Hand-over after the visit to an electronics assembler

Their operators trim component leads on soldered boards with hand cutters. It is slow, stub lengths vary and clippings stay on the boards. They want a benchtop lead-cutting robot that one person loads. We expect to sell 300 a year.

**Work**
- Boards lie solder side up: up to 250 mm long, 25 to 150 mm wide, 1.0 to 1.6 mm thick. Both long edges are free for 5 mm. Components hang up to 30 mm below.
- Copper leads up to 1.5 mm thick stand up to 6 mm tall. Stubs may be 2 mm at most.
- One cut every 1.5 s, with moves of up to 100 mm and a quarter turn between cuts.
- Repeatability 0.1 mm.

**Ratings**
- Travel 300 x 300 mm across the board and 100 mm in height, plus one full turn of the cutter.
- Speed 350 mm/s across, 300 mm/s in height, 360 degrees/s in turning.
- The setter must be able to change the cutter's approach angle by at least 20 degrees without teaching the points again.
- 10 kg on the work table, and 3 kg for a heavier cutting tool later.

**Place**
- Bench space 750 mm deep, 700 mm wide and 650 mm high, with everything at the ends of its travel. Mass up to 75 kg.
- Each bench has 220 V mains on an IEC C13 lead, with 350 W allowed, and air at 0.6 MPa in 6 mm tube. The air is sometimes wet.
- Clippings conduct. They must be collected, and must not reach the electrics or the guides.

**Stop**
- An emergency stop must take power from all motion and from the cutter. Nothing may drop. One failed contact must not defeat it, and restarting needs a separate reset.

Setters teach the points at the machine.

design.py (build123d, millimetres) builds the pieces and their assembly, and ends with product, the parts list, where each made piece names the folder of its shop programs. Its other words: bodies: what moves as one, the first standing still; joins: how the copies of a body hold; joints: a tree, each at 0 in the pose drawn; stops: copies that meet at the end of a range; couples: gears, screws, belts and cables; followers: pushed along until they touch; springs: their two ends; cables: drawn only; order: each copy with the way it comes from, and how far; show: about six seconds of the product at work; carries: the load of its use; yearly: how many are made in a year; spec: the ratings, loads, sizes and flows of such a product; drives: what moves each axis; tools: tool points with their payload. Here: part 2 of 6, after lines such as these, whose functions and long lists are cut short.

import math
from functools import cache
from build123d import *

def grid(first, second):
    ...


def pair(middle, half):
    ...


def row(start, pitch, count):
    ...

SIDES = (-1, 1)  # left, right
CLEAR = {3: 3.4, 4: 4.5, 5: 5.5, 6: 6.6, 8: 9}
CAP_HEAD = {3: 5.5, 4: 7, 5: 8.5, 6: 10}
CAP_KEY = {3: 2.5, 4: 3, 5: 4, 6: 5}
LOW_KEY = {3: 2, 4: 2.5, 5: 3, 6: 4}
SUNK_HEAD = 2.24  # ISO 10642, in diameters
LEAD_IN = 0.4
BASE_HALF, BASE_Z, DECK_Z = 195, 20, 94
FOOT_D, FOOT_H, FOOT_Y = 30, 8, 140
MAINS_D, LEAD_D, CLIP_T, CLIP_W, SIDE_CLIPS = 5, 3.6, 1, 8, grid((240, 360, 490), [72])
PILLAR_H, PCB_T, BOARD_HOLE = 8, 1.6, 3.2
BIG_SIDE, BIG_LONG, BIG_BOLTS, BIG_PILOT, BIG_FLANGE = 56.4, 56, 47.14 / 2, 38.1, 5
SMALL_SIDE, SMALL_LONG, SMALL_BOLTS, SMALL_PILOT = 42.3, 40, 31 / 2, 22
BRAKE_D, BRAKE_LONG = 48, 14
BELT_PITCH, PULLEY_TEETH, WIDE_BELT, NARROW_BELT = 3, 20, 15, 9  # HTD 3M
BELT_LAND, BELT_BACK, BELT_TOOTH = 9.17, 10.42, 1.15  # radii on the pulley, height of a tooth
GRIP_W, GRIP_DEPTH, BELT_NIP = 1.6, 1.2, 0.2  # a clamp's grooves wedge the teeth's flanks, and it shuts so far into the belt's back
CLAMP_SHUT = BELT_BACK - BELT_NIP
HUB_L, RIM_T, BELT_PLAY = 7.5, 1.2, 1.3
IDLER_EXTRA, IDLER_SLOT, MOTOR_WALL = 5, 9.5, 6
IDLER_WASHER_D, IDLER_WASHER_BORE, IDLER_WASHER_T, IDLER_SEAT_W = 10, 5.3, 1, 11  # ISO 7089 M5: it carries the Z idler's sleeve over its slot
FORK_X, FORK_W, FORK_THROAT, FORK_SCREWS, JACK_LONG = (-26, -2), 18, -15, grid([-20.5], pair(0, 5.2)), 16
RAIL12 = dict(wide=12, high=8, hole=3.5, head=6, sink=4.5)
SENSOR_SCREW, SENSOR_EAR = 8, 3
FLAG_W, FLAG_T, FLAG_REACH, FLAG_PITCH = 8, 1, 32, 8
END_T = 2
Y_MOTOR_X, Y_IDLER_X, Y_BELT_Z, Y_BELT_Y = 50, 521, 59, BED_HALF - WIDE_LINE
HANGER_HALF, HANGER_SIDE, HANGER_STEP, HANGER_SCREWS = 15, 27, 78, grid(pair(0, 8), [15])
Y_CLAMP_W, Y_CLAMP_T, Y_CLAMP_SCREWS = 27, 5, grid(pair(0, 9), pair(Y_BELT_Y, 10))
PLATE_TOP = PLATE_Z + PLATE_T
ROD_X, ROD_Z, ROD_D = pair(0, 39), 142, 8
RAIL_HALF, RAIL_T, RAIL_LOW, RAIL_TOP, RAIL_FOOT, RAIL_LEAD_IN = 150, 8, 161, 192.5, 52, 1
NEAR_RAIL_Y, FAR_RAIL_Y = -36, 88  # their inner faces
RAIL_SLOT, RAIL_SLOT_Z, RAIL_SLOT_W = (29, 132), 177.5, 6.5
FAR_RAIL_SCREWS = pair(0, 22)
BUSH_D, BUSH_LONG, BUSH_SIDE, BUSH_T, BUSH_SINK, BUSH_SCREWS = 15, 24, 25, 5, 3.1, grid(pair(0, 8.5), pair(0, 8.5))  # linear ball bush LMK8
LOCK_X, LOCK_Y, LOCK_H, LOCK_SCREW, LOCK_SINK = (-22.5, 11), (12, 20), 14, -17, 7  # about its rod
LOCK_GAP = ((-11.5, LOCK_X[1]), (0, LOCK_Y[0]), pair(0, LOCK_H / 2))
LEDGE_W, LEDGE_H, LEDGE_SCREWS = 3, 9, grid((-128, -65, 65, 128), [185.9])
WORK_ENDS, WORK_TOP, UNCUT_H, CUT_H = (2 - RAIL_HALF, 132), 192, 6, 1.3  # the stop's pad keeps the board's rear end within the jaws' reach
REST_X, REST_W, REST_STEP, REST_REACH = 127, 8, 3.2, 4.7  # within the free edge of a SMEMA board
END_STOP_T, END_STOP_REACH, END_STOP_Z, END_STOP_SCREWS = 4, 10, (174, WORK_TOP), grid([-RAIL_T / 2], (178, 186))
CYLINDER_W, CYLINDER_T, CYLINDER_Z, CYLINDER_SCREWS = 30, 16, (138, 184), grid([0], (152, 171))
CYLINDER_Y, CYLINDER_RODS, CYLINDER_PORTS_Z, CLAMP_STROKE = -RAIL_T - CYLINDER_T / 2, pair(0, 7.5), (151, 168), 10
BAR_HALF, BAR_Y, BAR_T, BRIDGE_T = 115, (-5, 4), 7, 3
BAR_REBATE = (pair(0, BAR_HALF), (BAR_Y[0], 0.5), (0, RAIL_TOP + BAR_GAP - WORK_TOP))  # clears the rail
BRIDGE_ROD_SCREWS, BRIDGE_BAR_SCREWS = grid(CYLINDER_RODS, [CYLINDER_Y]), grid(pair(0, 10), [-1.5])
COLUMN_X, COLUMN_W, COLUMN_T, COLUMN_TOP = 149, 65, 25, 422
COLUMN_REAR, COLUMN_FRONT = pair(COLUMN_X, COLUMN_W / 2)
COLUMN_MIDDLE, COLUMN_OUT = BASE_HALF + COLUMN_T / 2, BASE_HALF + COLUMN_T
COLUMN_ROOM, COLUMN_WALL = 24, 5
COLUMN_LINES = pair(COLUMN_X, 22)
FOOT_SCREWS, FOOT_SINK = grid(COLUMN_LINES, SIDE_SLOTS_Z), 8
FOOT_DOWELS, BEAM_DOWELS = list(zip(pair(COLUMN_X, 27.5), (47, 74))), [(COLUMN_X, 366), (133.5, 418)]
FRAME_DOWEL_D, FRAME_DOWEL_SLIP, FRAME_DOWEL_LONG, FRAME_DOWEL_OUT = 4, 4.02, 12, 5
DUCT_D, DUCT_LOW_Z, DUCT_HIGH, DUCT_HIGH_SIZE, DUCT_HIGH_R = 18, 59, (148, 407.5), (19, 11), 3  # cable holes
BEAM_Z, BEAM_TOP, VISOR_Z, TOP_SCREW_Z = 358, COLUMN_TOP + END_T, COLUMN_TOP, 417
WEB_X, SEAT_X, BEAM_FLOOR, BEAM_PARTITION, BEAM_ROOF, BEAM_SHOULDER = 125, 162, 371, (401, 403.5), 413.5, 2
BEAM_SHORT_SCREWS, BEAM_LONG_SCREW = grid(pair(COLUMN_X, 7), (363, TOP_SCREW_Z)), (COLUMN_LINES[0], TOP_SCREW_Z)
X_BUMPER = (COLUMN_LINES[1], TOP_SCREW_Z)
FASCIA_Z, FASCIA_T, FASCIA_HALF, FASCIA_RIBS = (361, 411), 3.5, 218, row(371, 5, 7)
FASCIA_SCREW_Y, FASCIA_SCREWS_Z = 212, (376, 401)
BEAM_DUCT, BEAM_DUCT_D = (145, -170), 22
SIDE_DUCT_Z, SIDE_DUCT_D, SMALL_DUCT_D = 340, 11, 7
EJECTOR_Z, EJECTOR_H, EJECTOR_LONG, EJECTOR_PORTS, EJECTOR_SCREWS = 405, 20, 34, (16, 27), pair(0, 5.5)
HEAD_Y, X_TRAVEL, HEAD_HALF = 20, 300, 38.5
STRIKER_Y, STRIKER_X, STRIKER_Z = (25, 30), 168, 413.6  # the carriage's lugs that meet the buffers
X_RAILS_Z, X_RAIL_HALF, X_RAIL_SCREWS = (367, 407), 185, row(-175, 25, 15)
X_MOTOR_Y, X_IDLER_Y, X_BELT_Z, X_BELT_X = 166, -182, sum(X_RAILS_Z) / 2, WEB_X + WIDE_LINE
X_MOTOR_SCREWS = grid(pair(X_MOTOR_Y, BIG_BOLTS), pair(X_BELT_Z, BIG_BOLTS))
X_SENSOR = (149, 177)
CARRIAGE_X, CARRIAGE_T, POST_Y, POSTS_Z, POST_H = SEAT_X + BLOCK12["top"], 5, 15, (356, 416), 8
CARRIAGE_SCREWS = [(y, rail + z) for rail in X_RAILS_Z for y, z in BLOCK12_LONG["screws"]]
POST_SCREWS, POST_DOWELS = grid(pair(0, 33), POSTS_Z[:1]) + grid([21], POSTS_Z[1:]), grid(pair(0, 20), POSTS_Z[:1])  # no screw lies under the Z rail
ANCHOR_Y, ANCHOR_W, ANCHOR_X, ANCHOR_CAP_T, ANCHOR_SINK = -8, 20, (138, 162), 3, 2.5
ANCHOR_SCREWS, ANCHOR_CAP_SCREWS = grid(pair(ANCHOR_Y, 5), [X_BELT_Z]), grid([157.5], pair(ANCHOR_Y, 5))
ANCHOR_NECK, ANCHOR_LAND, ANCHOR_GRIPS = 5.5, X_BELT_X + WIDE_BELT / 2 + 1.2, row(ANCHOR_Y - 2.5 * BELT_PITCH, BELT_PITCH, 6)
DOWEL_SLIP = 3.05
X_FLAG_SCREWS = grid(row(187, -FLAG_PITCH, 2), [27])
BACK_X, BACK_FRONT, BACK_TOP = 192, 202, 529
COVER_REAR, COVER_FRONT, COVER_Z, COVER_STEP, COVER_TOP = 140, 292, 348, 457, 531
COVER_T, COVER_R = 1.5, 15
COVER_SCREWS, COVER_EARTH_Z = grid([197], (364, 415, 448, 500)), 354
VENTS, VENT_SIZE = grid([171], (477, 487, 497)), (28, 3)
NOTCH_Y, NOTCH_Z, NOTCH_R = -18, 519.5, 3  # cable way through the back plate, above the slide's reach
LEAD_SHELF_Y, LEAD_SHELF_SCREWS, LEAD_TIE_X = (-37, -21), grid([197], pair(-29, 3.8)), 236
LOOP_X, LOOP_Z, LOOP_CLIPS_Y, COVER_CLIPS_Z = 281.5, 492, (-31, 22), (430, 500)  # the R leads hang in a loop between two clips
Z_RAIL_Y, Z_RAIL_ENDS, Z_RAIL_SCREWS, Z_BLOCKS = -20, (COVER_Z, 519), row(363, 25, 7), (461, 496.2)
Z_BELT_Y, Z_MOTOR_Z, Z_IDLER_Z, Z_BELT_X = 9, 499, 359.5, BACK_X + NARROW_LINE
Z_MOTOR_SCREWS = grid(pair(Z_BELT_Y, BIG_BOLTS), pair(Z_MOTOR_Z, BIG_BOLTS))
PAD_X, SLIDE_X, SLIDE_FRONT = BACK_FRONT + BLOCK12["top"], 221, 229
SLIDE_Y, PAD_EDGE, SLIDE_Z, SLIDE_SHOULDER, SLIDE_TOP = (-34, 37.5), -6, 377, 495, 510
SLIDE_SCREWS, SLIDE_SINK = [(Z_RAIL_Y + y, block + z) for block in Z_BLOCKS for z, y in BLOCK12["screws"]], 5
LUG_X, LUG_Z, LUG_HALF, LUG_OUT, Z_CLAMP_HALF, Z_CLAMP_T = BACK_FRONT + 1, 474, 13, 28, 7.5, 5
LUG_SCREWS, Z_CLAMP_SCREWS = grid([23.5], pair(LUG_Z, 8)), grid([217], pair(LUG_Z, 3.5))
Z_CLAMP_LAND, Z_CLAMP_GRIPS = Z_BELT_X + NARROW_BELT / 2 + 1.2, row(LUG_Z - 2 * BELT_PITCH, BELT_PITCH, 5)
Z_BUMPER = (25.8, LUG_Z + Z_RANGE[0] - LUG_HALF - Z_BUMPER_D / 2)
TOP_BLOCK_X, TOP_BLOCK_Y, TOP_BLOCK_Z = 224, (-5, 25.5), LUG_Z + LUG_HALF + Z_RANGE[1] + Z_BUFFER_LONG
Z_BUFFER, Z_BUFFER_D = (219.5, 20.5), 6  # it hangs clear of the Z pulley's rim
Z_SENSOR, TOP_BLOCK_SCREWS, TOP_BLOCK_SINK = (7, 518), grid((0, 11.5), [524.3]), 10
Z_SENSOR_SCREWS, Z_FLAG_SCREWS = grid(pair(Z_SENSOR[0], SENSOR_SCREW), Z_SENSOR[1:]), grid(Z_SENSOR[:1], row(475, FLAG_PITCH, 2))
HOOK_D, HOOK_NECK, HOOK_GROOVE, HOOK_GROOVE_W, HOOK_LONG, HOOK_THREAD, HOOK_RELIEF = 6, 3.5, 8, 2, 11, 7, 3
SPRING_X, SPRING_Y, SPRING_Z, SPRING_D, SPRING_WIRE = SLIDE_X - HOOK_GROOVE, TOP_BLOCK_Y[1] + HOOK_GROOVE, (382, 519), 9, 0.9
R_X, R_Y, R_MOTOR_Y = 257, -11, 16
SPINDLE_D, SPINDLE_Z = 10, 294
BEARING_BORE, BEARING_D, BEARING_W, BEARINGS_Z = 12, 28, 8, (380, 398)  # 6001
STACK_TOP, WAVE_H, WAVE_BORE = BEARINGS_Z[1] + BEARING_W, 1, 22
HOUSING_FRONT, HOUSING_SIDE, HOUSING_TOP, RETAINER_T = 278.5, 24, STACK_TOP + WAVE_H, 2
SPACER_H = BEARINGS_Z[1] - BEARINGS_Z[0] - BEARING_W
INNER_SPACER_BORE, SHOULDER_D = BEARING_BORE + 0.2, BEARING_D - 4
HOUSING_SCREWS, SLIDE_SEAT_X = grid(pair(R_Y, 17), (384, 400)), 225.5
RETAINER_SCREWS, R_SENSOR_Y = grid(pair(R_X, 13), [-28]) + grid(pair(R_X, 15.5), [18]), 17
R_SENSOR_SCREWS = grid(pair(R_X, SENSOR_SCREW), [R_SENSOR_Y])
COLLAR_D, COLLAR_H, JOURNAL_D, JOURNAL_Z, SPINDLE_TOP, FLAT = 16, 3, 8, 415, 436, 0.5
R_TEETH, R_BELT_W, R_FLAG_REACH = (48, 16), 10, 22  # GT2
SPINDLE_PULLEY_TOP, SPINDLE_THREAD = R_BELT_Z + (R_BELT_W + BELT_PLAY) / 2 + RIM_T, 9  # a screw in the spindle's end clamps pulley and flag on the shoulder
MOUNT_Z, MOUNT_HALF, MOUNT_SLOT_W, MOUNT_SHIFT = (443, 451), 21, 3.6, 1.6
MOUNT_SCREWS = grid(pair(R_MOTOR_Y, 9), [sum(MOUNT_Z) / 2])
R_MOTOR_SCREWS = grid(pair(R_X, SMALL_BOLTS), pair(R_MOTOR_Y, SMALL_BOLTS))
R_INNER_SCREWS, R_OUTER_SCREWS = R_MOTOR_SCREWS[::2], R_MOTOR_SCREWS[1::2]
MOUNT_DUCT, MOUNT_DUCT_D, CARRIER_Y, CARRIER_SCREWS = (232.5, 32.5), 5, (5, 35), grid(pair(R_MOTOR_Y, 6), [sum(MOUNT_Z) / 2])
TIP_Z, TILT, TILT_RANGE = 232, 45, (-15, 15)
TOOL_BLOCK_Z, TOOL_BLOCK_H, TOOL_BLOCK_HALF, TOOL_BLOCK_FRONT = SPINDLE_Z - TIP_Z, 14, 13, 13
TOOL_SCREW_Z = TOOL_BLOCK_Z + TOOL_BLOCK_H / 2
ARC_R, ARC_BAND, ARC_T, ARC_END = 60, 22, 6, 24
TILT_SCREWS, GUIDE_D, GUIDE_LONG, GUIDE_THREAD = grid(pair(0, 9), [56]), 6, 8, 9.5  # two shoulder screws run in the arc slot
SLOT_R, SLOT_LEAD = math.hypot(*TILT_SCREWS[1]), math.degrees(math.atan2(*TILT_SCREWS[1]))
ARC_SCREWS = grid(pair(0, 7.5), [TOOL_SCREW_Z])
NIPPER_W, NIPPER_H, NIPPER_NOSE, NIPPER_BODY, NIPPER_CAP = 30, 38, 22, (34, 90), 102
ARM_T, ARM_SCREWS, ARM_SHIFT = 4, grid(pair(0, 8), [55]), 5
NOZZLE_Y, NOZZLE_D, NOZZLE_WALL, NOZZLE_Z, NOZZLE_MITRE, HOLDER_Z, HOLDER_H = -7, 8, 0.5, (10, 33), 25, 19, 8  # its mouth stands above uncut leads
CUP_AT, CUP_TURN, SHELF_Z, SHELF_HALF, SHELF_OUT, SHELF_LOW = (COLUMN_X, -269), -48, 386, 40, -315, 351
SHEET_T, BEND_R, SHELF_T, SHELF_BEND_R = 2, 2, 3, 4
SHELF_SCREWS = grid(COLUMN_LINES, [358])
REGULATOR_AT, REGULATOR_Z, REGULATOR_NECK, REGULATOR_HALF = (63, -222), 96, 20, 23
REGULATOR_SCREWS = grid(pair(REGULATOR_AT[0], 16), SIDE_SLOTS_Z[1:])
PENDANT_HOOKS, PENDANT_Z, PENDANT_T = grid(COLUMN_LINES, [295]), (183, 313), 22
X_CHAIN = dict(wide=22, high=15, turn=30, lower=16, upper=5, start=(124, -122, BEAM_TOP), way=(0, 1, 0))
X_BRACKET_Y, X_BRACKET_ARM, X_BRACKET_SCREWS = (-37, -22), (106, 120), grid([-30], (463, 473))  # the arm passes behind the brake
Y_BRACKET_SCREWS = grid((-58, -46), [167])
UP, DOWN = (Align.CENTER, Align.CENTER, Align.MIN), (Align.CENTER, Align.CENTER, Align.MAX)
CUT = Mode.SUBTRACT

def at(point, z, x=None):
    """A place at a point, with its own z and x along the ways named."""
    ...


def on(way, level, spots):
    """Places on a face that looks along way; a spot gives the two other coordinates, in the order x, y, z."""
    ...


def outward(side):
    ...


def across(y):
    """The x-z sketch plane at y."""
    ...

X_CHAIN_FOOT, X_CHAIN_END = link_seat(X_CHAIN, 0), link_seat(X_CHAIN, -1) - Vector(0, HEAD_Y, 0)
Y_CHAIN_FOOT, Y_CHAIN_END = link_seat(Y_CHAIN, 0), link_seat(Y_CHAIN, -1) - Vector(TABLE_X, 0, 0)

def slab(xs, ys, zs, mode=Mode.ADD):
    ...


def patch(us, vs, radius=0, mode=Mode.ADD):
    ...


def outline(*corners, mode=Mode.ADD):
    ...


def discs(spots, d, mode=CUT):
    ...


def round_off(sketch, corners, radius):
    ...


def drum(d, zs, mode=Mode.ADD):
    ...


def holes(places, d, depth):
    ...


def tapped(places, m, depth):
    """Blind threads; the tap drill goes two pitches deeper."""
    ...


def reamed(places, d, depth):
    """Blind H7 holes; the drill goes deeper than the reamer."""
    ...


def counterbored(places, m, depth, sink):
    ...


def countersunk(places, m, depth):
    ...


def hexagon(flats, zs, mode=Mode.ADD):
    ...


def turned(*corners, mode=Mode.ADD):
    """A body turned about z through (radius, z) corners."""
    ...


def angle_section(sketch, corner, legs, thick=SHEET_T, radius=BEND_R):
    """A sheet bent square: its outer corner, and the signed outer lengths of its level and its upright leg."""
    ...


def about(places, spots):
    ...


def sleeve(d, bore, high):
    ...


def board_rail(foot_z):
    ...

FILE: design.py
def make_fixed_rail():
    with BuildPart() as rail:
        add(board_rail(PLATE_TOP))
        countersunk(on("-y", -RAIL_T, grid(ROD_X, [ROD_Z])), 4, RAIL_T)
        holes(on("+y", 0, [(-x, z) for x, z in Y_BRACKET_SCREWS]), 3, RAIL_T)
        tapped(on("-z", PLATE_TOP, grid(FAR_RAIL_SCREWS, [-RAIL_T / 2])), 4, 12)
    return rail.part


def make_width_lock():
    """It reaches round a bush's end; its brass-tipped set screw pinches the rod."""
    with BuildPart() as lock:
        slab(LOCK_X, (0, LOCK_Y[1]), pair(0, LOCK_H / 2))
        slab(*LOCK_GAP, CUT)
        holes(on("+y", LOCK_Y[1], [(0, 0)]), ROD_D + 0.1, LOCK_Y[1])
        counterbored(on("+y", LOCK_Y[1], [(LOCK_SCREW, 0)]), 4, LOCK_Y[1], LOCK_SINK)
        holes(on("+x", LOCK_X[1], [(sum(LOCK_Y) / 2, 0)]), 4, LOCK_X[1])
    return lock.part


def make_board_ledge():
    with BuildPart() as ledge:
        slab(pair(0, RAIL_HALF - 5), (0, LEDGE_W), (WORK_TOP - PCB_T - LEDGE_H, WORK_TOP - PCB_T))
        countersunk(on("+y", LEDGE_W, LEDGE_SCREWS), 3, LEDGE_W)
    return ledge.part


def make_board_rest():
    low, under_ledge = RAIL_SLOT_Z - 4.5, WORK_TOP - PCB_T - LEDGE_H
    with BuildPart() as stop:
        slab(pair(0, REST_W / 2), (0, REST_REACH), (low, under_ledge))
        slab(pair(0, REST_W / 2), (REST_STEP, REST_REACH), (low, WORK_TOP - PCB_T))  # props the board's corner
        holes(on("-y", 0, [(0, RAIL_SLOT_Z)]), 4, REST_REACH)
    return stop.part


def make_board_stop():
    with BuildPart() as stop:
        with BuildSketch(Plane.YZ.offset(-RAIL_HALF)):
            patch((-RAIL_T, END_STOP_REACH), END_STOP_Z, 2)
        extrude(amount=-END_STOP_T)
        slab((-RAIL_HALF, WORK_ENDS[0]), (0.5, END_STOP_REACH - 2), END_STOP_Z)  # the pad that the board meets
        countersunk(on("-x", -RAIL_HALF - END_STOP_T, END_STOP_SCREWS), 3, END_STOP_T)
    return stop.part


def make_clamp_bar():
    with BuildPart() as bar:
        slab(pair(0, BAR_HALF), BAR_Y, (0, BAR_T))
        slab(*BAR_REBATE, CUT)
        holes(on("+z", BAR_T, BRIDGE_BAR_SCREWS), 3, BAR_T)
    return bar.part


def make_clamp_bridge():
    with BuildPart() as bridge:
        slab(pair(0, CYLINDER_W / 2), (CYLINDER_Y - 6, BAR_Y[1]), (0, BRIDGE_T))
        countersunk(on("+z", BRIDGE_T, BRIDGE_ROD_SCREWS + BRIDGE_BAR_SCREWS), 3, BRIDGE_T)
    return bridge.part


def make_table_chain_bracket():
    face, rear, front = FAR_RAIL_Y + RAIL_T, Y_BRACKET_SCREWS[0][0] - 9, Y_BRACKET_SCREWS[1][0] + 6
    with BuildPart() as bracket:
        with BuildSketch(Plane.YZ.offset(rear)) as section:
            angle_section(section, (face, Y_CHAIN_END.Z - SHEET_T), (Y_CHAIN_END.Y + 8 - face, 37))
        extrude(amount=front - rear)
        holes(on("-y", face, Y_BRACKET_SCREWS), CLEAR[3], SHEET_T)
        holes([at(Y_CHAIN_END, "+z")], CLEAR[3], SHEET_T)
    return bracket.part


# Bridge and X axis


def column(side):
    inner, outer, way = side * BASE_HALF, side * COLUMN_OUT, outward(side)
    with BuildPart() as post:
        with BuildSketch(Plane.XY.offset(BASE_Z)):
            patch((COLUMN_REAR, COLUMN_FRONT), (inner, outer), 2)
            patch(pair(COLUMN_X, COLUMN_ROOM / 2), (inner + side * COLUMN_WALL, outer - side * COLUMN_WALL), 1, CUT)
            for x in COLUMN_LINES:
                patch(pair(x, 1), pair(inner, 1.5), mode=CUT)
        extrude(amount=COLUMN_TOP - BASE_Z)
        counterbored(on(way, outer, FOOT_SCREWS), 5, COLUMN_T, FOOT_SINK)
        counterbored(on(way, outer, BEAM_SHORT_SCREWS), 4, COLUMN_T, COLUMN_T - COLUMN_WALL)
        counterbored(on(way, outer, [BEAM_LONG_SCREW, X_BUMPER]), 4, COLUMN_T, 4)
        tapped(on("+x", COLUMN_FRONT, grid([side * FASCIA_SCREW_Y], FASCIA_SCREWS_Z)), 3, 8)
        tapped(on("+z", COLUMN_TOP, about([(COLUMN_X, side * COLUMN_MIDDLE)], COLUMN_CAP_SCREWS)), 3, 7)
        holes(on(outward(-side), inner, [(COLUMN_X, DUCT_LOW_Z)]), DUCT_D, COLUMN_WALL)
        reamed(on(outward(-side), inner, FOOT_DOWELS + BEAM_DOWELS), FRAME_DOWEL_SLIP, FRAME_DOWEL_OUT + 2)
        holes(on("-x", COLUMN_REAR, [(side * COLUMN_MIDDLE, SIDE_DUCT_Z)]), SIDE_DUCT_D, COLUMN_W / 2)
        if side < 0:
            with BuildSketch(across(inner)), Locations(DUCT_HIGH):
                RectangleRounded(*DUCT_HIGH_SIZE, DUCT_HIGH_R)
            extrude(amount=COLUMN_WALL, mode=CUT)
            tapped(on("-x", COLUMN_REAR, [(-COLUMN_MIDDLE, EJECTOR_Z + z) for z in EJECTOR_SCREWS]), 3, 7)
            tapped(on(way, outer, SHELF_SCREWS), 4, 10)
        else:
            tapped(on(way, outer, PENDANT_HOOKS), 4, 10)
    return post.part


COLUMN_CAP_SCREWS = grid(pair(0, 28.5), [0])


def make_left_column():
    return column(-1)


def make_right_column():
    return column(1)


def make_column_cap():
    with BuildPart() as cap:
        with BuildSketch():
            RectangleRounded(COLUMN_W, COLUMN_T, 2)
            discs(COLUMN_CAP_SCREWS, CLEAR[3])
        extrude(amount=END_T)
    return cap.part


X_SENSOR_SCREWS = grid(X_SENSOR[:1], pair(X_SENSOR[1], SENSOR_SCREW))


def make_beam():
    with BuildPart() as beam:
        with BuildSketch(Plane.XZ):
            patch((WEB_X, SEAT_X), (BEAM_Z, BEAM_TOP))
            patch((COLUMN_REAR, COLUMN_FRONT), (VISOR_Z, BEAM_TOP), 0.8)
            patch((COLUMN_REAR, SEAT_X), (BEAM_TOP - 8.5, BEAM_TOP), 0.8)
            patch((SEAT_X, SEAT_X + BEAM_SHOULDER), (BEAM_Z, X_RAILS_Z[0] - RAIL12["wide"] / 2))  # the lower rail lies against this shoulder
            for chamber in (BEAM_FLOOR, BEAM_PARTITION[0]), (BEAM_PARTITION[1], BEAM_ROOF):  # one for the belt, one for the cables
                patch((WEB_X + MOTOR_WALL, SEAT_X - MOTOR_WALL), chamber, 1, CUT)
            patch((X_BELT_X, SEAT_X), pair(X_BELT_Z, 14), mode=CUT)  # the belt anchor runs here
        extrude(amount=BASE_HALF, both=True)
        tapped(on("+x", SEAT_X, grid(X_RAIL_SCREWS, X_RAILS_Z)), 3, MOTOR_WALL)
        holes(on("-x", WEB_X, [(X_MOTOR_Y, X_BELT_Z)]), BIG_PILOT + 0.1, MOTOR_WALL + 0.5)
        tapped(on("-x", WEB_X, X_MOTOR_SCREWS), 4, 8.5)
        with BuildSketch(Plane.YZ.offset(WEB_X)), Locations((X_IDLER_Y, X_BELT_Z)):
            SlotOverall(IDLER_SLOT, CLEAR[5])
        extrude(amount=MOTOR_WALL, mode=CUT)
        holes(on("-x", WEB_X, [(X_IDLER_Y - u, X_BELT_Z + v) for u, v in FORK_SCREWS]), 3, MOTOR_WALL)
        holes(on("+z", BEAM_TOP, [BEAM_DUCT]), BEAM_DUCT_D, BEAM_TOP - BEAM_ROOF + 1)
        holes(on("-z", BEAM_Z, about([(0, HEAD_Y)], ANCHOR_CAP_SCREWS)), CLEAR[4], X_BELT_Z - BEAM_Z)  # lets a key reach the belt clamp's screws
        tapped([at(X_CHAIN_FOOT, "+z")], 3, 5.5)
        holes(on("-z", BEAM_Z, X_SENSOR_SCREWS), 3, BEAM_FLOOR - BEAM_Z)
        for side in SIDES:
            tapped(on(outward(side), side * BASE_HALF, BEAM_SHORT_SCREWS + [BEAM_LONG_SCREW]), 4, 11)
            holes(on(outward(side), side * BASE_HALF, BEAM_DOWELS), FRAME_DOWEL_D, FRAME_DOWEL_LONG - FRAME_DOWEL_OUT)  # H7
    return beam.part


FASCIA_SCREWS = grid(pair(0, FASCIA_SCREW_Y), FASCIA_SCREWS_Z)


def make_beam_cover():
    face = COLUMN_FRONT + FASCIA_T
    with BuildPart() as cover:
        with BuildSketch(Plane.XZ) as section:
            patch((COLUMN_FRONT, face), FASCIA_Z)
            round_off(section, grid([face], FASCIA_Z), 2.5)
            discs(grid([face + 0.4], FASCIA_RIBS), 1.6)
        extrude(amount=FASCIA_HALF, both=True)
        holes(on("+x", face, FASCIA_SCREWS), CLEAR[3], FASCIA_T)
    return cover.part


def make_x_carriage():
    low, high, face = POSTS_Z[0] - POST_H / 2, POSTS_Z[1] + POST_H / 2 + 1, CARRIAGE_X + CARRIAGE_T
    with BuildPart() as carriage:
        slab((CARRIAGE_X, BACK_X), pair(0, HEAD_HALF), (low, high))
        slab((face, BACK_X), pair(0, HEAD_HALF), (low + POST_H, POSTS_Z[1] - POST_H / 2), CUT)  # the beam cover passes here
        slab((face, BACK_X), pair(0, POST_Y), (low, high), CUT)
        for side in SIDES:
            slab((STRIKER_X, CARRIAGE_X), [side * y for y in STRIKER_Y], (STRIKER_Z, high))
        countersunk(on("+x", face, CARRIAGE_SCREWS + ANCHOR_SCREWS), 3, CARRIAGE_T)
        tapped(on("+x", BACK_X, POST_SCREWS), 4, 12)
        holes(on("+x", BACK_X, POST_DOWELS), 3, BACK_X - CARRIAGE_X)  # H7
        tapped(on("-z", low, X_FLAG_SCREWS), 3, 5.5)
    return carriage.part


def make_belt_anchor():
    wide, seat, low = pair(ANCHOR_Y, ANCHOR_W / 2), X_BELT_Z + BELT_LAND, X_BELT_Z - ANCHOR_NECK
    with BuildPart() as anchor:
        slab((ANCHOR_X[0], CARRIAGE_X), wide, pair(X_BELT_Z, ANCHOR_NECK))
        slab(ANCHOR_X, wide, (low, seat))
        slab((ANCHOR_LAND, ANCHOR_X[1]), wide, (low, X_BELT_Z + CLAMP_SHUT))
        with BuildSketch(Plane.XY.offset(seat)), Locations(*grid([ANCHOR_LAND - WIDE_BELT], ANCHOR_GRIPS)):
            SlotOverall(2 * WIDE_BELT, GRIP_W)
        extrude(amount=-GRIP_DEPTH, mode=CUT)
        tapped(on("+x", CARRIAGE_X, ANCHOR_SCREWS), 3, 8)
        counterbored(on("-z", low, ANCHOR_CAP_SCREWS), 3, ANCHOR_NECK + CLAMP_SHUT, ANCHOR_SINK)
    return anchor.part


def make_anchor_cap():
    with BuildPart() as cap:
        slab(ANCHOR_X, pair(ANCHOR_Y, ANCHOR_W / 2), (0, ANCHOR_CAP_T))
        holes(on("+z", ANCHOR_CAP_T, ANCHOR_CAP_SCREWS), 3, ANCHOR_CAP_T)
    return cap.part


# Head, Z and R


def make_back_plate():
    thick = BACK_FRONT - BACK_X
    with BuildPart() as plate:
        with BuildSketch(Plane.YZ.offset(BACK_X)):
            patch(pair(0, HEAD_HALF), (COVER_Z, BACK_TOP))
            patch((-HEAD_HALF - 10, NOTCH_Y), (NOTCH_Z, BACK_TOP + 10), NOTCH_R, CUT)
            discs([(Z_BELT_Y, Z_MOTOR_Z)], BIG_PILOT + 0.1)
            discs(Z_MOTOR_SCREWS + TOP_BLOCK_SCREWS, 4)
            discs(grid([Z_RAIL_Y], Z_RAIL_SCREWS) + X_BRACKET_SCREWS + [(Z_BELT_Y + v, Z_IDLER_Z - u) for u, v in FORK_SCREWS], 3)
            discs(POST_DOWELS, DOWEL_SLIP)
            with Locations((Z_BELT_Y, Z_IDLER_Z)):
                SlotOverall(IDLER_SLOT, CLEAR[5], rotation=90, mode=CUT)
        extrude(amount=thick)
        with BuildSketch(Plane.YZ.offset(BACK_FRONT)), Locations((Z_BELT_Y, Z_IDLER_Z)):  # the idler's washer slides here
            SlotCenterToCenter(IDLER_SLOT - CLEAR[5], IDLER_SEAT_W, rotation=90)
        extrude(amount=-IDLER_WASHER_T, mode=CUT)
        counterbored(on("+x", BACK_FRONT, POST_SCREWS), 4, thick, 4.5)
        counterbored(on("-x", BACK_X, [Z_BUMPER]), 4, thick, 4.5)
        tapped(on("+z", NOTCH_Z, LEAD_SHELF_SCREWS), 3, 8)
        for side in SIDES:
            tapped(on(outward(side), side * HEAD_HALF, COVER_SCREWS), 3, 6)
    return plate.part


def make_top_block():
    with BuildPart() as block:
        slab((BACK_FRONT, TOP_BLOCK_X), TOP_BLOCK_Y, (TOP_BLOCK_Z, BACK_TOP))
        counterbored(on("+x", TOP_BLOCK_X, TOP_BLOCK_SCREWS), 4, TOP_BLOCK_X - BACK_FRONT, TOP_BLOCK_SINK)
        tapped(on("+x", TOP_BLOCK_X, Z_SENSOR_SCREWS), 3, 6.5)
        tapped(on("+y", TOP_BLOCK_Y[1], [(SPRING_X, SPRING_Z[1])]), 4, 9)
        counterbored(on("+z", BACK_TOP, [Z_BUFFER]), 3, BACK_TOP - TOP_BLOCK_Z, 4.5)
    return block.part


def make_z_slide():
    with BuildPart() as slide:
        with BuildSketch(Plane.YZ.offset(PAD_X)) as plate:
            patch(SLIDE_Y, (SLIDE_Z, SLIDE_SHOULDER))
            patch((SLIDE_Y[0], PAD_EDGE), (SLIDE_Z, SLIDE_TOP))
            round_off(plate, [(PAD_EDGE, SLIDE_SHOULDER)], 7)
            patch((Z_BUFFER[1] - 10, 2 * HEAD_HALF), (LUG_Z + LUG_HALF - 0.5, SLIDE_TOP), 7, CUT)  # clears the upper stop
        extrude(amount=SLIDE_FRONT - PAD_X)
        slab((PAD_X, SLIDE_X), (PAD_EDGE, SLIDE_Y[1]), (SLIDE_Z, SLIDE_TOP), CUT)  # clears pulley and idler
        counterbored(on("+x", SLIDE_FRONT, SLIDE_SCREWS), 3, SLIDE_FRONT - PAD_X, SLIDE_SINK)
        countersunk(on("+x", SLIDE_FRONT, LUG_SCREWS), 3, SLIDE_FRONT - SLIDE_X)
        counterbored(on("-x", PAD_X, HOUSING_SCREWS + MOUNT_SCREWS), 4, SLIDE_FRONT - PAD_X, SLIDE_SEAT_X - PAD_X)
        holes(on("+x", SLIDE_FRONT, Z_FLAG_SCREWS), 3, SLIDE_FRONT - SLIDE_X)
        holes(on("+x", SLIDE_FRONT, [(SPRING_Y, SPRING_Z[0])]), 4, SLIDE_FRONT - SLIDE_X)
    return slide.part


def make_z_lug():
    inner = Z_BELT_Y + CLAMP_SHUT
    with BuildPart() as lug:
        slab((LUG_X, SLIDE_X), (inner, LUG_OUT), pair(LUG_Z, LUG_HALF))
        tapped(on("+x", SLIDE_X, LUG_SCREWS), 3, 9)
        countersunk(on("+y", LUG_OUT, Z_CLAMP_SCREWS), 3, LUG_OUT - inner)
    return lug.part


def make_z_clamp():
    seat, top = Z_BELT_Y + BELT_LAND, Z_BELT_Y + CLAMP_SHUT
    with BuildPart() as clamp:
        slab((LUG_X, SLIDE_X), (top - Z_CLAMP_T, seat), pair(LUG_Z, Z_CLAMP_HALF))
        slab((Z_CLAMP_LAND, SLIDE_X), (seat, top), pair(LUG_Z, Z_CLAMP_HALF))
        with BuildSketch(across(seat)), Locations(*grid([Z_CLAMP_LAND - NARROW_BELT], Z_CLAMP_GRIPS)):
            SlotOverall(2 * NARROW_BELT, GRIP_W)
        extrude(amount=GRIP_DEPTH, mode=CUT)
        holes(on("+y", top, Z_CLAMP_SCREWS), 3, Z_CLAMP_T)
    return clamp.part


def make_hook_post():
    with BuildPart() as post:
        drum(HOOK_D, (0, HOOK_LONG))
        drum(4, (-HOOK_THREAD, 0))
        chamfer(post.edges().sort_by(Axis.Z)[0], 0.5)
        low, high = pair(HOOK_GROOVE, HOOK_GROOVE_W / 2)
        turned((HOOK_NECK / 2, low), (HOOK_D, low), (HOOK_D, high), (HOOK_NECK / 2, high), mode=CUT)
        turned((HOOK_RELIEF / 2, -HOOK_GROOVE_W), (HOOK_D, -HOOK_GROOVE_W), (HOOK_D, 0), (HOOK_RELIEF / 2, 0), mode=CUT)
    return post.part


def make_r_housing():
    with BuildPart() as housing:
        slab((SLIDE_FRONT, HOUSING_FRONT), (SLIDE_Y[0], HOUSING_SIDE), (SLIDE_Z, HOUSING_TOP))
        axis = on("+z", HOUSING_TOP, [(R_X, R_Y)])
        holes(axis, BEARING_D, HOUSING_TOP - BEARINGS_Z[0])  # H7 for two 6001 bearings
        holes(axis, SHOULDER_D, HOUSING_TOP - SLIDE_Z)
        chamfer(housing.edges().filter_by(GeomType.CIRCLE).sort_by(Axis.Z)[-1], LEAD_IN)
        tapped(on("-x", SLIDE_FRONT, HOUSING_SCREWS), 4, 10)
        tapped(on("+z", HOUSING_TOP, RETAINER_SCREWS + R_SENSOR_SCREWS), 3, 8)
        holes(on("+z", HOUSING_TOP, R_INNER_SCREWS), CLEAR[4], HOUSING_TOP - SLIDE_Z)  # lets a key reach the motor's screws
    return housing.part


def make_bearing_retainer():
    with BuildPart() as retainer:
        with BuildSketch():
            patch(pair(R_X, HOUSING_FRONT - R_X), (SLIDE_Y[0], HOUSING_SIDE), 2)
            discs([(R_X, R_Y)], WAVE_BORE + 0.5)
            discs(R_INNER_SCREWS, CLEAR[4])
            discs(RETAINER_SCREWS + R_SENSOR_SCREWS, CLEAR[3])
        extrude(amount=RETAINER_T)
    return retainer.part


RELIEF_D, RELIEF_W, SHANK_FLAT_TOP = 10.4, 2, SPINDLE_Z + TOOL_BLOCK_H - 1
SHANK_FIT, JOURNAL_FIT, SEAT_FIT = SPINDLE_D - 0.03, JOURNAL_D - 0.02, BEARING_BORE + 0.005


def make_spindle():
    with BuildPart() as spindle:
        drum(SHANK_FIT, (SPINDLE_Z, BEARINGS_Z[0]))
        drum(COLLAR_D, (BEARINGS_Z[0] - COLLAR_H, BEARINGS_Z[0]))
        drum(BEARING_BORE, (BEARINGS_Z[0], JOURNAL_Z))  # M12 x 1
        drum(SEAT_FIT, (BEARINGS_Z[0], STACK_TOP - RELIEF_W))  # ground k5
        drum(JOURNAL_FIT, (JOURNAL_Z, SPINDLE_TOP))
        rims = spindle.edges().filter_by(GeomType.CIRCLE).group_by(Axis.Z)
        chamfer([rims[0][0], rims[-1][0], rims[-2].sort_by(SortBy.RADIUS)[-1]], LEAD_IN)
        low, high = STACK_TOP - RELIEF_W, STACK_TOP
        turned((RELIEF_D / 2, low), (COLLAR_D, low), (COLLAR_D, high), (RELIEF_D / 2, high), mode=CUT)
        slab((SPINDLE_D / 2 - FLAT, SPINDLE_D), pair(0, SPINDLE_D), (SPINDLE_Z, SHANK_FLAT_TOP), CUT)
        slab((JOURNAL_D / 2 - FLAT, JOURNAL_D), pair(0, JOURNAL_D), (JOURNAL_Z, SPINDLE_TOP), CUT)
        tapped(on("+z", SPINDLE_TOP, [(0, 0)]), 4, SPINDLE_THREAD)
    return spindle.part


def make_inner_spacer():
    return sleeve(COLLAR_D, INNER_SPACER_BORE, SPACER_H)


def make_r_flag():
    """A half disc: the switch is dark on one side of R's zero and lit on the other, so the way home is always known."""
    with BuildSketch() as keyhole:
        Circle(JOURNAL_D / 2 + 0.1)
        patch((JOURNAL_D / 2 - FLAT + 0.1, JOURNAL_D), pair(0, JOURNAL_D), mode=CUT)
    with BuildPart() as flag:
        with BuildSketch():
            Circle(R_FLAG_REACH)
            patch((0, R_FLAG_REACH), pair(0, R_FLAG_REACH), mode=CUT)
            Circle(COLLAR_D / 2)
            add(keyhole.sketch, mode=CUT)
        extrude(amount=FLAG_T)
    return flag.part


def make_r_motor_mount():
    with BuildPart() as mount:
        with BuildSketch(Plane.XY.offset(MOUNT_Z[0])):
            patch((SLIDE_FRONT, HOUSING_FRONT), pair(R_MOTOR_Y, MOUNT_HALF))
            discs([(R_X, R_MOTOR_Y)], SMALL_PILOT + 2)
            discs([MOUNT_DUCT], MOUNT_DUCT_D)
            with Locations(*R_MOTOR_SCREWS):  # the motor slides to tighten the belt
                SlotCenterToCenter(MOUNT_SHIFT, MOUNT_SLOT_W, rotation=90, mode=CUT)
        extrude(amount=MOUNT_Z[1] - MOUNT_Z[0])
        tapped(on("-x", SLIDE_FRONT, MOUNT_SCREWS), 4, 10)
        tapped(on("+x", HOUSING_FRONT, CARRIER_SCREWS), 3, 6)
    return mount.part


def make_lead_shelf():
    """It carries the head's leads over the slide, and holds the fixed end of their loop."""
    with BuildPart() as shelf:
        with BuildSketch(across(LEAD_SHELF_Y[1])) as section:
            top = NOTCH_Z + SHELF_T
            angle_section(section, (LOOP_X, top), (BACK_X - LOOP_X, LOOP_Z - CLIP_W - top), SHELF_T, SHELF_BEND_R)
        extrude(amount=LEAD_SHELF_Y[1] - LEAD_SHELF_Y[0])
        countersunk(on("+z", top, LEAD_SHELF_SCREWS), 3, SHELF_T)
        holes(on("+x", LOOP_X, [(LOOP_CLIPS_Y[0], LOOP_Z)]), 3, SHELF_T)
    return shelf.part


def make_lead_carrier():  # holds the moving end of the loop
    with BuildPart() as carrier:
        with BuildSketch(Plane.YZ.offset(HOUSING_FRONT)):
            patch(CARRIER_Y, (MOUNT_Z[0] - 1, LOOP_Z + CLIP_W), 3)
            discs([(LOOP_CLIPS_Y[1], LOOP_Z)], 3)
        extrude(amount=SHELF_T)
        countersunk(on("+x", LOOP_X, CARRIER_SCREWS), 3, SHELF_T)
    return carrier.part


def cover_plan(sketch, inset, mode=Mode.ADD):
    """The head cover seen from above, so far inside its outer face."""
    half = HEAD_HALF + COVER_T - inset
    patch((COVER_REAR, BACK_X), pair(0, half), mode=mode)
    patch((COVER_REAR, COVER_FRONT - inset), pair(0, half), COVER_R - inset, mode)


def make_head_cover():
    with BuildPart() as cover:
        with BuildSketch(Plane.XY.offset(COVER_Z)) as plan:
            cover_plan(plan, 0)
            cover_plan(plan, COVER_T, CUT)
        extrude(amount=COVER_TOP - COVER_Z)
        with BuildSketch(Plane.XZ):
            patch((COVER_REAR - 10, BACK_X), (COVER_Z - 10, COVER_STEP), 3)
            with Locations(*VENTS):
                SlotOverall(*VENT_SIZE)
            discs(COVER_SCREWS, CLEAR[3], Mode.ADD)
        extrude(amount=2 * HEAD_HALF, both=True, mode=CUT)
        holes(on("+x", COVER_FRONT, [(0, COVER_EARTH_Z)]), CLEAR[3], COVER_T)
    return cover.part


def make_head_cover_top():
    with BuildPart() as top:
        with BuildSketch() as plan:
            cover_plan(plan, COVER_T)
        extrude(amount=COVER_T)
    return top.part


def make_head_chain_bracket():
    (left, right), (rear, front) = X_BRACKET_Y, X_BRACKET_ARM
    pad = pair(X_CHAIN_END.Y, 6)
    with BuildPart() as bracket:
        with BuildSketch(across(right)) as section:
            angle_section(section, (BACK_X, X_CHAIN_END.Z), (COVER_REAR - BACK_X, X_BRACKET_SCREWS[0][1] - 6 - X_CHAIN_END.Z), SHELF_T, SHELF_BEND_R)
        extrude(amount=right - left)
        with BuildSketch(Plane.XY.offset(X_CHAIN_END.Z)) as arm:
            patch((rear, COVER_REAR), X_BRACKET_Y)
            patch(X_BRACKET_ARM, (left, pad[1]))
            patch((rear, X_CHAIN_END.X + X_CHAIN["wide"] / 2), pad)
            round_off(arm, [(front, right), (front, pad[0])], 4)
            round_off(arm, [(rear, left)], 15)
        extrude(amount=-SHELF_T)
        holes(on("+x", BACK_X, X_BRACKET_SCREWS), CLEAR[3], SHELF_T)
        holes([at(X_CHAIN_END, "+z")], CLEAR[3], SHELF_T)
    return bracket.part


# Tool holder, about the tip of the jaws

TILTED = Rot(TILT - 90, 0, 0)  # the nipper's own z runs from its jaws to its cap

def make_tool_block():
    with BuildPart() as block:
        slab((-NIPPER_W / 2, TOOL_BLOCK_FRONT), pair(0, TOOL_BLOCK_HALF), (TOOL_BLOCK_Z, TOOL_BLOCK_Z + TOOL_BLOCK_H))
        drum(SPINDLE_D, (TOOL_BLOCK_Z, TOOL_BLOCK_Z + TOOL_BLOCK_H), CUT)  # H7
        chamfer(block.edges().filter_by(GeomType.CIRCLE).sort_by(Axis.Z)[-1], LEAD_IN)
        holes(on("+x", TOOL_BLOCK_FRONT, [(0, TOOL_SCREW_Z)]), 5, TOOL_BLOCK_FRONT)
        holes(on("-y", -TOOL_BLOCK_HALF, [(0, TOOL_SCREW_Z)]), 5, TOOL_BLOCK_HALF)
        tapped(on("-x", -NIPPER_W / 2, ARC_SCREWS), 4, 7.5)
    return block.part


def make_arc_plate():
    with BuildPart() as plate:
        with BuildSketch() as shape:
            SlotArc(Edge.make_circle(ARC_R, start_angle=ARC_END, end_angle=86), ARC_BAND)
            patch(pair(0, TOOL_BLOCK_HALF), (ARC_R - 20, TOOL_BLOCK_Z + TOOL_BLOCK_H), 1.5)
            round_off(shape, [(TOOL_BLOCK_HALF, math.sqrt(r * r - TOOL_BLOCK_HALF**2)) for r in pair(ARC_R, ARC_BAND / 2)], 3.5)
            SlotArc(Edge.make_circle(SLOT_R, start_angle=TILT + TILT_RANGE[0] - SLOT_LEAD, end_angle=TILT + TILT_RANGE[1] + SLOT_LEAD), GUIDE_D, mode=CUT)  # about the tip of the jaws
        extrude(amount=ARC_T)
        countersunk(on("-z", 0, ARC_SCREWS), 4, ARC_T)
    return plate.part


ARM_EYE = tuple((TILTED.inverse() * Pos(0, NOZZLE_Y, HOLDER_Z)).position)[1:]


def make_nozzle_arm():
    pad = pair(ARM_SCREWS[0][1], 8)
    with BuildPart() as arm:
        with BuildSketch() as shape:
            patch((ARM_EYE[0] - 6, NIPPER_H / 2 - 1), pad, 2)
            patch(pair(ARM_EYE[0], 6), (ARM_EYE[1], pad[1] - 2))
            discs([ARM_EYE], 12, Mode.ADD)
            round_off(shape, [(ARM_EYE[0] + 6, pad[0])], 3)
            discs([ARM_EYE], CLEAR[3])
            with Locations(*ARM_SCREWS):  # they set the nozzle's height
                SlotCenterToCenter(ARM_SHIFT, MOUNT_SLOT_W, rotation=90, mode=CUT)
        extrude(amount=ARM_T)
    return arm.part


def make_nozzle_holder():
    with BuildPart() as holder:
        slab((-NOZZLE_D, NIPPER_W / 2), pair(0, 6), pair(0, HOLDER_H / 2))
        drum(NOZZLE_D + 0.1, pair(0, HOLDER_H / 2), CUT)
        holes(on("-x", -NOZZLE_D, [(0, 0)]), 3, NOZZLE_D)
        tapped(on("+x", NIPPER_W / 2, [(0, 0)]), 3, 7)
    return holder.part


def make_nozzle():
    with BuildPart() as nozzle:
        drum(NOZZLE_D, (0, NOZZLE_Z[1]))
        drum(NOZZLE_D - 2 * NOZZLE_WALL, (0, NOZZLE_Z[1]), CUT)
        split(bisect_by=Plane(Pos(0, 0, NOZZLE_Z[0]) * Rot(NOZZLE_MITRE, 0, 0)))  # the mouth faces the jaws
    return nozzle.part


# Shelf and bracket

CUP_HOLE = 66


def make_cup_shelf():
    with BuildPart() as shelf:
        with BuildSketch(Plane.YZ.offset(COLUMN_X)) as section:
            angle_section(section, (-COLUMN_OUT, SHELF_Z), (SHELF_OUT + COLUMN_OUT, SHELF_LOW - SHELF_Z), SHELF_T, SHELF_BEND_R)
        extrude(amount=SHELF_HALF, both=True)
        holes(on("+z", SHELF_Z, [CUP_AT]), CUP_HOLE, SHELF_T)
        holes(on("+y", -COLUMN_OUT, SHELF_SCREWS), CLEAR[4], SHELF_T)
    return shelf.part


REGULATOR_LEGS = (REGULATOR_AT[1] + BASE_HALF, -19)


def make_regulator_bracket():
    x, y = REGULATOR_AT
    with BuildPart() as bracket:
        with BuildSketch(Plane.YZ.offset(x)) as section:
            angle_section(section, (-BASE_HALF, REGULATOR_Z + SHEET_T), (-10, REGULATOR_LEGS[1]))
        extrude(amount=REGULATOR_HALF, both=True)
        with BuildSketch(Plane.XY.offset(REGULATOR_Z)) as tongue:
            tip = [(x + 11, y - 14), (x - 11, y - 14)]
            outline(*grid(pair(x, REGULATOR_HALF), [-BASE_HALF - 10]), *tip)
            round_off(tongue, tip, 9)
            discs([REGULATOR_AT], REGULATOR_NECK + 0.5)
        extrude(amount=SHEET_T)
        holes(on("+y", -BASE_HALF, REGULATOR_SCREWS), CLEAR[4], SHEET_T)
    return bracket.part


# Standard parts


@cache
def make_screw(kind, m, long):
    """Cap (ISO 4762), Button (ISO 7380), Countersunk (ISO 10642) or Set (ISO 4026)."""
    r, tip = m / 2, 0.12 * m
    shank = [(0, -long), (r - tip, -long), (r, tip - long)]
    with BuildPart() as screw:
        if kind == "Cap":
            head = CAP_HEAD[m] / 2
            turned(*shank, (r, 0), (head, 0), (head, 0.9 * m), (head - 0.1 * m, m), (0, m))
            hexagon(CAP_KEY[m], (0.45 * m, m), CUT)
        elif kind == "Button":
            with BuildSketch(Plane.XZ):
                with BuildLine():
                    Polyline((0.5 * m, 0.55 * m), (0, 0.55 * m), *shank, (r, 0), (0.95 * m, 0), (0.95 * m, 0.1 * m))
                    RadiusArc((0.95 * m, 0.1 * m), (0.5 * m, 0.55 * m), -m)
                make_face()
            revolve(axis=Axis.Z)
            hexagon(LOW_KEY[m], (0.2 * m, m), CUT)
        elif kind == "Countersunk":
            turned(*shank, (r, r - SUNK_HEAD * r), (SUNK_HEAD * r, 0), (0, 0))
            hexagon(LOW_KEY[m], (-0.4 * m, 0), CUT)
        else:
            turned(*shank, (r, 0), (0, 0))
            hexagon(r, (-0.45 * m, 0), CUT)
    return screw.part


def nut(m, flats, high):
    with BuildPart() as part:
        hexagon(flats, (0, high))
        drum(m, (0, high), CUT)
    return part.part


def pin(d, long):
    with BuildPart() as part:
        drum(d, (0, long))
        chamfer(part.edges().sort_by(Axis.Z)[-1], 0.3)
    return part.part


def make_foot():
    with BuildPart() as foot:
        Cone(FOOT_D / 2 - 2, FOOT_D / 2, FOOT_H, align=UP)
        drum(8, (FOOT_H, FOOT_H + 20))
    return foot.part


def grommet(hole, wall, lip=1.2):
    r = hole / 2
    with BuildPart() as bush:
        turned((r - 1, -wall - 2), (r - 0.3, -wall - 2), (r + 0.4, -wall), (r, -wall), (r, 0), (r + lip, 0), (r + lip / 2, 1), (r - 1, 1))
    return bush.part


def make_pillar():
    with BuildPart() as pillar:
        hexagon(5, (0, PILLAR_H))
        drum(3, (-5, 0))
        drum(3, (2, PILLAR_H), CUT)
    return pillar.part


def buffer(d, long, m):
    with BuildPart() as stop:
        drum(d, (0, long))
        drum(m, (0, 10), CUT)
    return stop.part


def make_slot_grommet():
    with BuildPart() as bush:
        for grow, start, long, mode in ((0, 0, -COLUMN_WALL, Mode.ADD), (0.5, 0, 1, Mode.ADD), (-1, 1, -COLUMN_WALL - 1, CUT)):
            with BuildSketch(Plane.XY.offset(start)):
                RectangleRounded(*(size + 2 * grow for size in DUCT_HIGH_SIZE), DUCT_HIGH_R + grow)
            extrude(amount=long, mode=mode)
    return bush.part


def clip_ways(d, m):
    """Where the two cables lie in a clip, from its screw and its seat."""
    return [(m + CLIP_T + d * share, 0, CLIP_T + d / 2) for share in (0.5, 1.5)]


def cable_clip(d, m):
    (near, _, z), (far, _, _) = clip_ways(d, m)
    with BuildPart() as clip:
        with BuildSketch(Plane.XZ):
            patch((-m, near), (0, 2 * CLIP_T))
            with Locations(((near + far) / 2, z)):
                SlotCenterToCenter(d, d + 2 * CLIP_T)
                SlotCenterToCenter(d, d, mode=CUT)
        extrude(amount=CLIP_W / 2, both=True)
        drum(CLEAR[m], (0, 2 * CLIP_T), CUT)
    return clip.part


def make_wall_clip():
    with BuildPart() as clip:
        slab(pair(0, 5), pair(0, 5), (0, 0.6))
        slab(pair(0, 2.2), pair(0, 2.5), (0, 3.9))
        slab((-1.25, 2.2), pair(0, 2.5), (0.6, 3.1), CUT)
    return clip.part


def make_cable_tie():
    with BuildPart() as tie:
        with BuildSketch(Plane.YZ.offset(LEAD_TIE_X)):
            top = NOTCH_Z + SHELF_T + LEAD_D
            patch((LEAD_SHELF_Y[0] - 1, LEAD_SHELF_Y[1] + 1), (NOTCH_Z - 1, top + 1), 1)
            patch((LEAD_SHELF_Y[1], LEAD_SHELF_Y[1] + 4), (top - 4, top))
            patch(LEAD_SHELF_Y, (NOTCH_Z, top), mode=CUT)
        extrude(amount=2.5)
    return tie.part


def make_shoulder_screw():
    with BuildPart() as screw:
        drum(10, (0, 4.5))
        drum(GUIDE_D - 0.02, (-GUIDE_LONG, 0))
        drum(5, (-GUIDE_LONG - GUIDE_THREAD, 0))
        rims = screw.edges().filter_by(GeomType.CIRCLE).sort_by(Axis.Z)
        chamfer([rims[0], rims[-1]], 0.5)
        hexagon(3, (2, 4.5), CUT)
    return screw.part


def make_rod_bush():
    with BuildPart() as bush:
        Box(BUSH_SIDE, BUSH_SIDE, BUSH_T, align=UP)
        drum(32, (0, BUSH_T), Mode.INTERSECT)
        drum(BUSH_D, (BUSH_T - BUSH_LONG, 0))
        drum(ROD_D, (BUSH_T - BUSH_LONG, BUSH_T), CUT)  # over its balls
        drum(BUSH_D - 2, (BUSH_T - 0.5, BUSH_T), CUT)  # the seal
        holes(on("+z", BUSH_T, BUSH_SCREWS), CLEAR[3], BUSH_T)
        holes(on("+z", BUSH_T, BUSH_SCREWS), 6, BUSH_SINK)
    return bush.part


def make_lock_nut():  # GUK M12 x 1
    with BuildPart() as part:
        turned((6, 0), (10.5, 0), (10.5, 5), (9, 5.5), (9, 7.6), (6, 7.6))
        with PolarLocations(11, 4, 45):
            Box(4, 3, 12, mode=CUT)
    return part.part


EYE_DROP = (SPRING_D - HOOK_NECK) / 2 - SPRING_WIRE  # each eye of the spring hangs in a post's groove


def make_balance_spring():
    """Its coils are drawn as a tube"""
    long, eye, middle = SPRING_Z[1] - SPRING_Z[0], (SPRING_D - SPRING_WIRE) / 2, EYE_DROP
    with BuildPart() as spring:
        coils = (middle + eye - 0.6, long - middle - eye + 0.6)
        drum(SPRING_D, coils)
        drum(SPRING_D - 2 * SPRING_WIRE, (coils[0] + 1.5, coils[1] - 1.5), CUT)
        with Locations(at((0, 0, middle), "+x"), at((0, 0, long - middle), "+y")):
            Torus(eye, SPRING_WIRE / 2)
    return spring.part


# Bought drive parts. A motor's flange lies on z = 0, and its socket and its shaft's flat look along +x.


def make_big_motor():
    with BuildPart() as motor:
        Box(BIG_SIDE, BIG_SIDE, BIG_LONG, align=DOWN)
        chamfer(motor.edges().filter_by(Axis.Z), 3)
        with BuildSketch(Plane.XY.offset(-BIG_FLANGE)), GridLocations(BIG_SIDE, BIG_SIDE, 2, 2):
            RectangleRounded(19, 19, 4.8)
        extrude(amount=-BIG_LONG, mode=CUT)
        drum(BIG_PILOT, (0, 1.6))
        drum(8.1, (-10, 1.6), CUT)
        holes(on("+z", 0, grid(pair(0, BIG_BOLTS), pair(0, BIG_BOLTS))), 5.1, BIG_FLANGE)
        slab((0, BIG_SIDE / 2 + 5), pair(0, 8), pair(-BIG_LONG + 14, 4))
    return motor.part


def make_brake_motor():
    with BuildPart() as motor:
        add(make_big_motor())
        drum(BRAKE_D, (-BIG_LONG - BRAKE_LONG, -BIG_LONG))
        chamfer(motor.edges().sort_by(Axis.Z)[0], 1)
    return motor.part


def make_small_motor():
    with BuildPart() as motor:
        Box(SMALL_SIDE, SMALL_SIDE, SMALL_LONG, align=DOWN)
        chamfer(motor.edges().filter_by(Axis.Z), 4.5)
        drum(SMALL_PILOT, (0, 2))
        drum(5.1, (-10, 2), CUT)
        holes(on("+z", 0, grid(pair(0, SMALL_BOLTS), pair(0, SMALL_BOLTS))), 3, 5)
        slab((0, SMALL_SIDE / 2 + 5), pair(0, 8), pair(-SMALL_LONG + 10, 4))
    return motor.part


def motor_shaft(d, long):
    with BuildPart() as shaft:
        drum(d, (-10, long))
        chamfer(shaft.edges().sort_by(Axis.Z)[-1], 0.3)
        slab((d / 2 - FLAT, d), pair(0, d), (4, long), CUT)
    return shaft.part


def toothed_wheel(teeth, pitch, belt, start):
    """Teeth between two rims, from z = start."""
    tips, long = teeth * pitch / math.pi - 0.254 * pitch, belt + BELT_PLAY + 2 * RIM_T
    with BuildSketch(Plane.XY.offset(start)) as section:
        Circle(tips / 2)
        with PolarLocations(tips / 2 - 0.1 * pitch, teeth):
            Circle(0.31 * pitch, mode=CUT)
    extrude(section.sketch, amount=long)
    drum(tips + 1.5 * pitch, (start, start + RIM_T))
    drum(tips + 1.5 * pitch, (start + long - RIM_T, start + long))


def pulley(teeth, pitch, belt, bore):
    with BuildPart() as wheel:
        drum(bore + 8, (0, HUB_L))
        toothed_wheel(teeth, pitch, belt, HUB_L)
        drum(bore, (0, 2 * HUB_L + belt), CUT)
        holes(on("+x", bore / 2 + 4, [(0, HUB_L / 2)]), 4, bore / 2 + 4)
    return wheel.part


def idler_wheel(belt):
    with BuildPart() as wheel:
        toothed_wheel(PULLEY_TEETH, BELT_PITCH, belt, -(belt + BELT_PLAY) / 2 - RIM_T)
        drum(8.1, pair(0, belt), CUT)
        drum(11.1, pair(0, belt / 2 + 0.05), CUT)
    return wheel.part


def idler_core(belt):
    """The sleeve and inner rings of an idler's two ball bearings."""
    with BuildPart() as core:
        drum(8, pair(0, (belt + IDLER_EXTRA) / 2))
        for side in SIDES:
            drum(11, (side * (belt / 2 - 4), side * belt / 2))
        drum(5.1, pair(0, belt), CUT)
    return core.part


def linear_belt(span, belt, tooth_at):
    """Round two pulleys span apart; the teeth that lie in the pulleys aren't drawn"""
    first = tooth_at % BELT_PITCH + 2 * BELT_PITCH
    teeth = row(first, BELT_PITCH, int((span - first) / BELT_PITCH) - 1)
    flank = [(-0.95, 0), (-0.55, BELT_TOOTH), (0.55, BELT_TOOTH), (0.95, 0)]
    run = [(0, BELT_LAND), *[(x + u, BELT_LAND - v) for x in teeth for u, v in flank], (span, BELT_LAND)]
    with BuildPart() as loop:
        with BuildSketch():
            with Locations((span / 2, 0)):
                SlotCenterToCenter(span, 2 * BELT_BACK)
            discs(grid((0, span), [0]), 2 * BELT_LAND)
            outline(*run, *[(x, -y) for x, y in run[::-1]], mode=CUT)
        extrude(amount=belt / 2, both=True)
    return loop.part


def make_r_belt():
    """Its teeth aren't drawn"""
    span = R_MOTOR_Y - R_Y
    with BuildPart() as loop:
        with BuildSketch():
            for back, mode in ((0.38, Mode.ADD), (-0.254, CUT)):
                large, small = (teeth / math.pi + back for teeth in R_TEETH)
                u = (large - small) / span
                v = math.sqrt(1 - u * u)
                outline((large * u, large * v), (large * u, -large * v), (span + small * u, -small * v), (span + small * u, small * v), mode=mode)
                discs([(0, 0)], 2 * large, mode)
                discs([(span, 0)], 2 * small, mode)
        extrude(amount=R_BELT_W / 2, both=True)
    return loop.part


def make_belt_clamp():
    seat = Y_BELT_Z + BELT_LAND
    with BuildPart() as clamp:
        slab(pair(0, HANGER_HALF), pair(Y_BELT_Y, Y_CLAMP_W / 2), (seat - Y_CLAMP_T, Y_BELT_Z + CLAMP_SHUT))
        slab(pair(0, HANGER_HALF), pair(Y_BELT_Y, WIDE_BELT / 2 + 0.2), (seat, Y_BELT_Z + CLAMP_SHUT), CUT)
        with Locations((0, Y_BELT_Y, seat)), GridLocations(BELT_PITCH, 1, 10, 1):
            Box(GRIP_W, WIDE_BELT + 0.4, 2 * GRIP_DEPTH, mode=CUT)
        holes(on("-z", seat - Y_CLAMP_T, Y_CLAMP_SCREWS), CLEAR[3], 2 * Y_CLAMP_T)
    return clamp.part
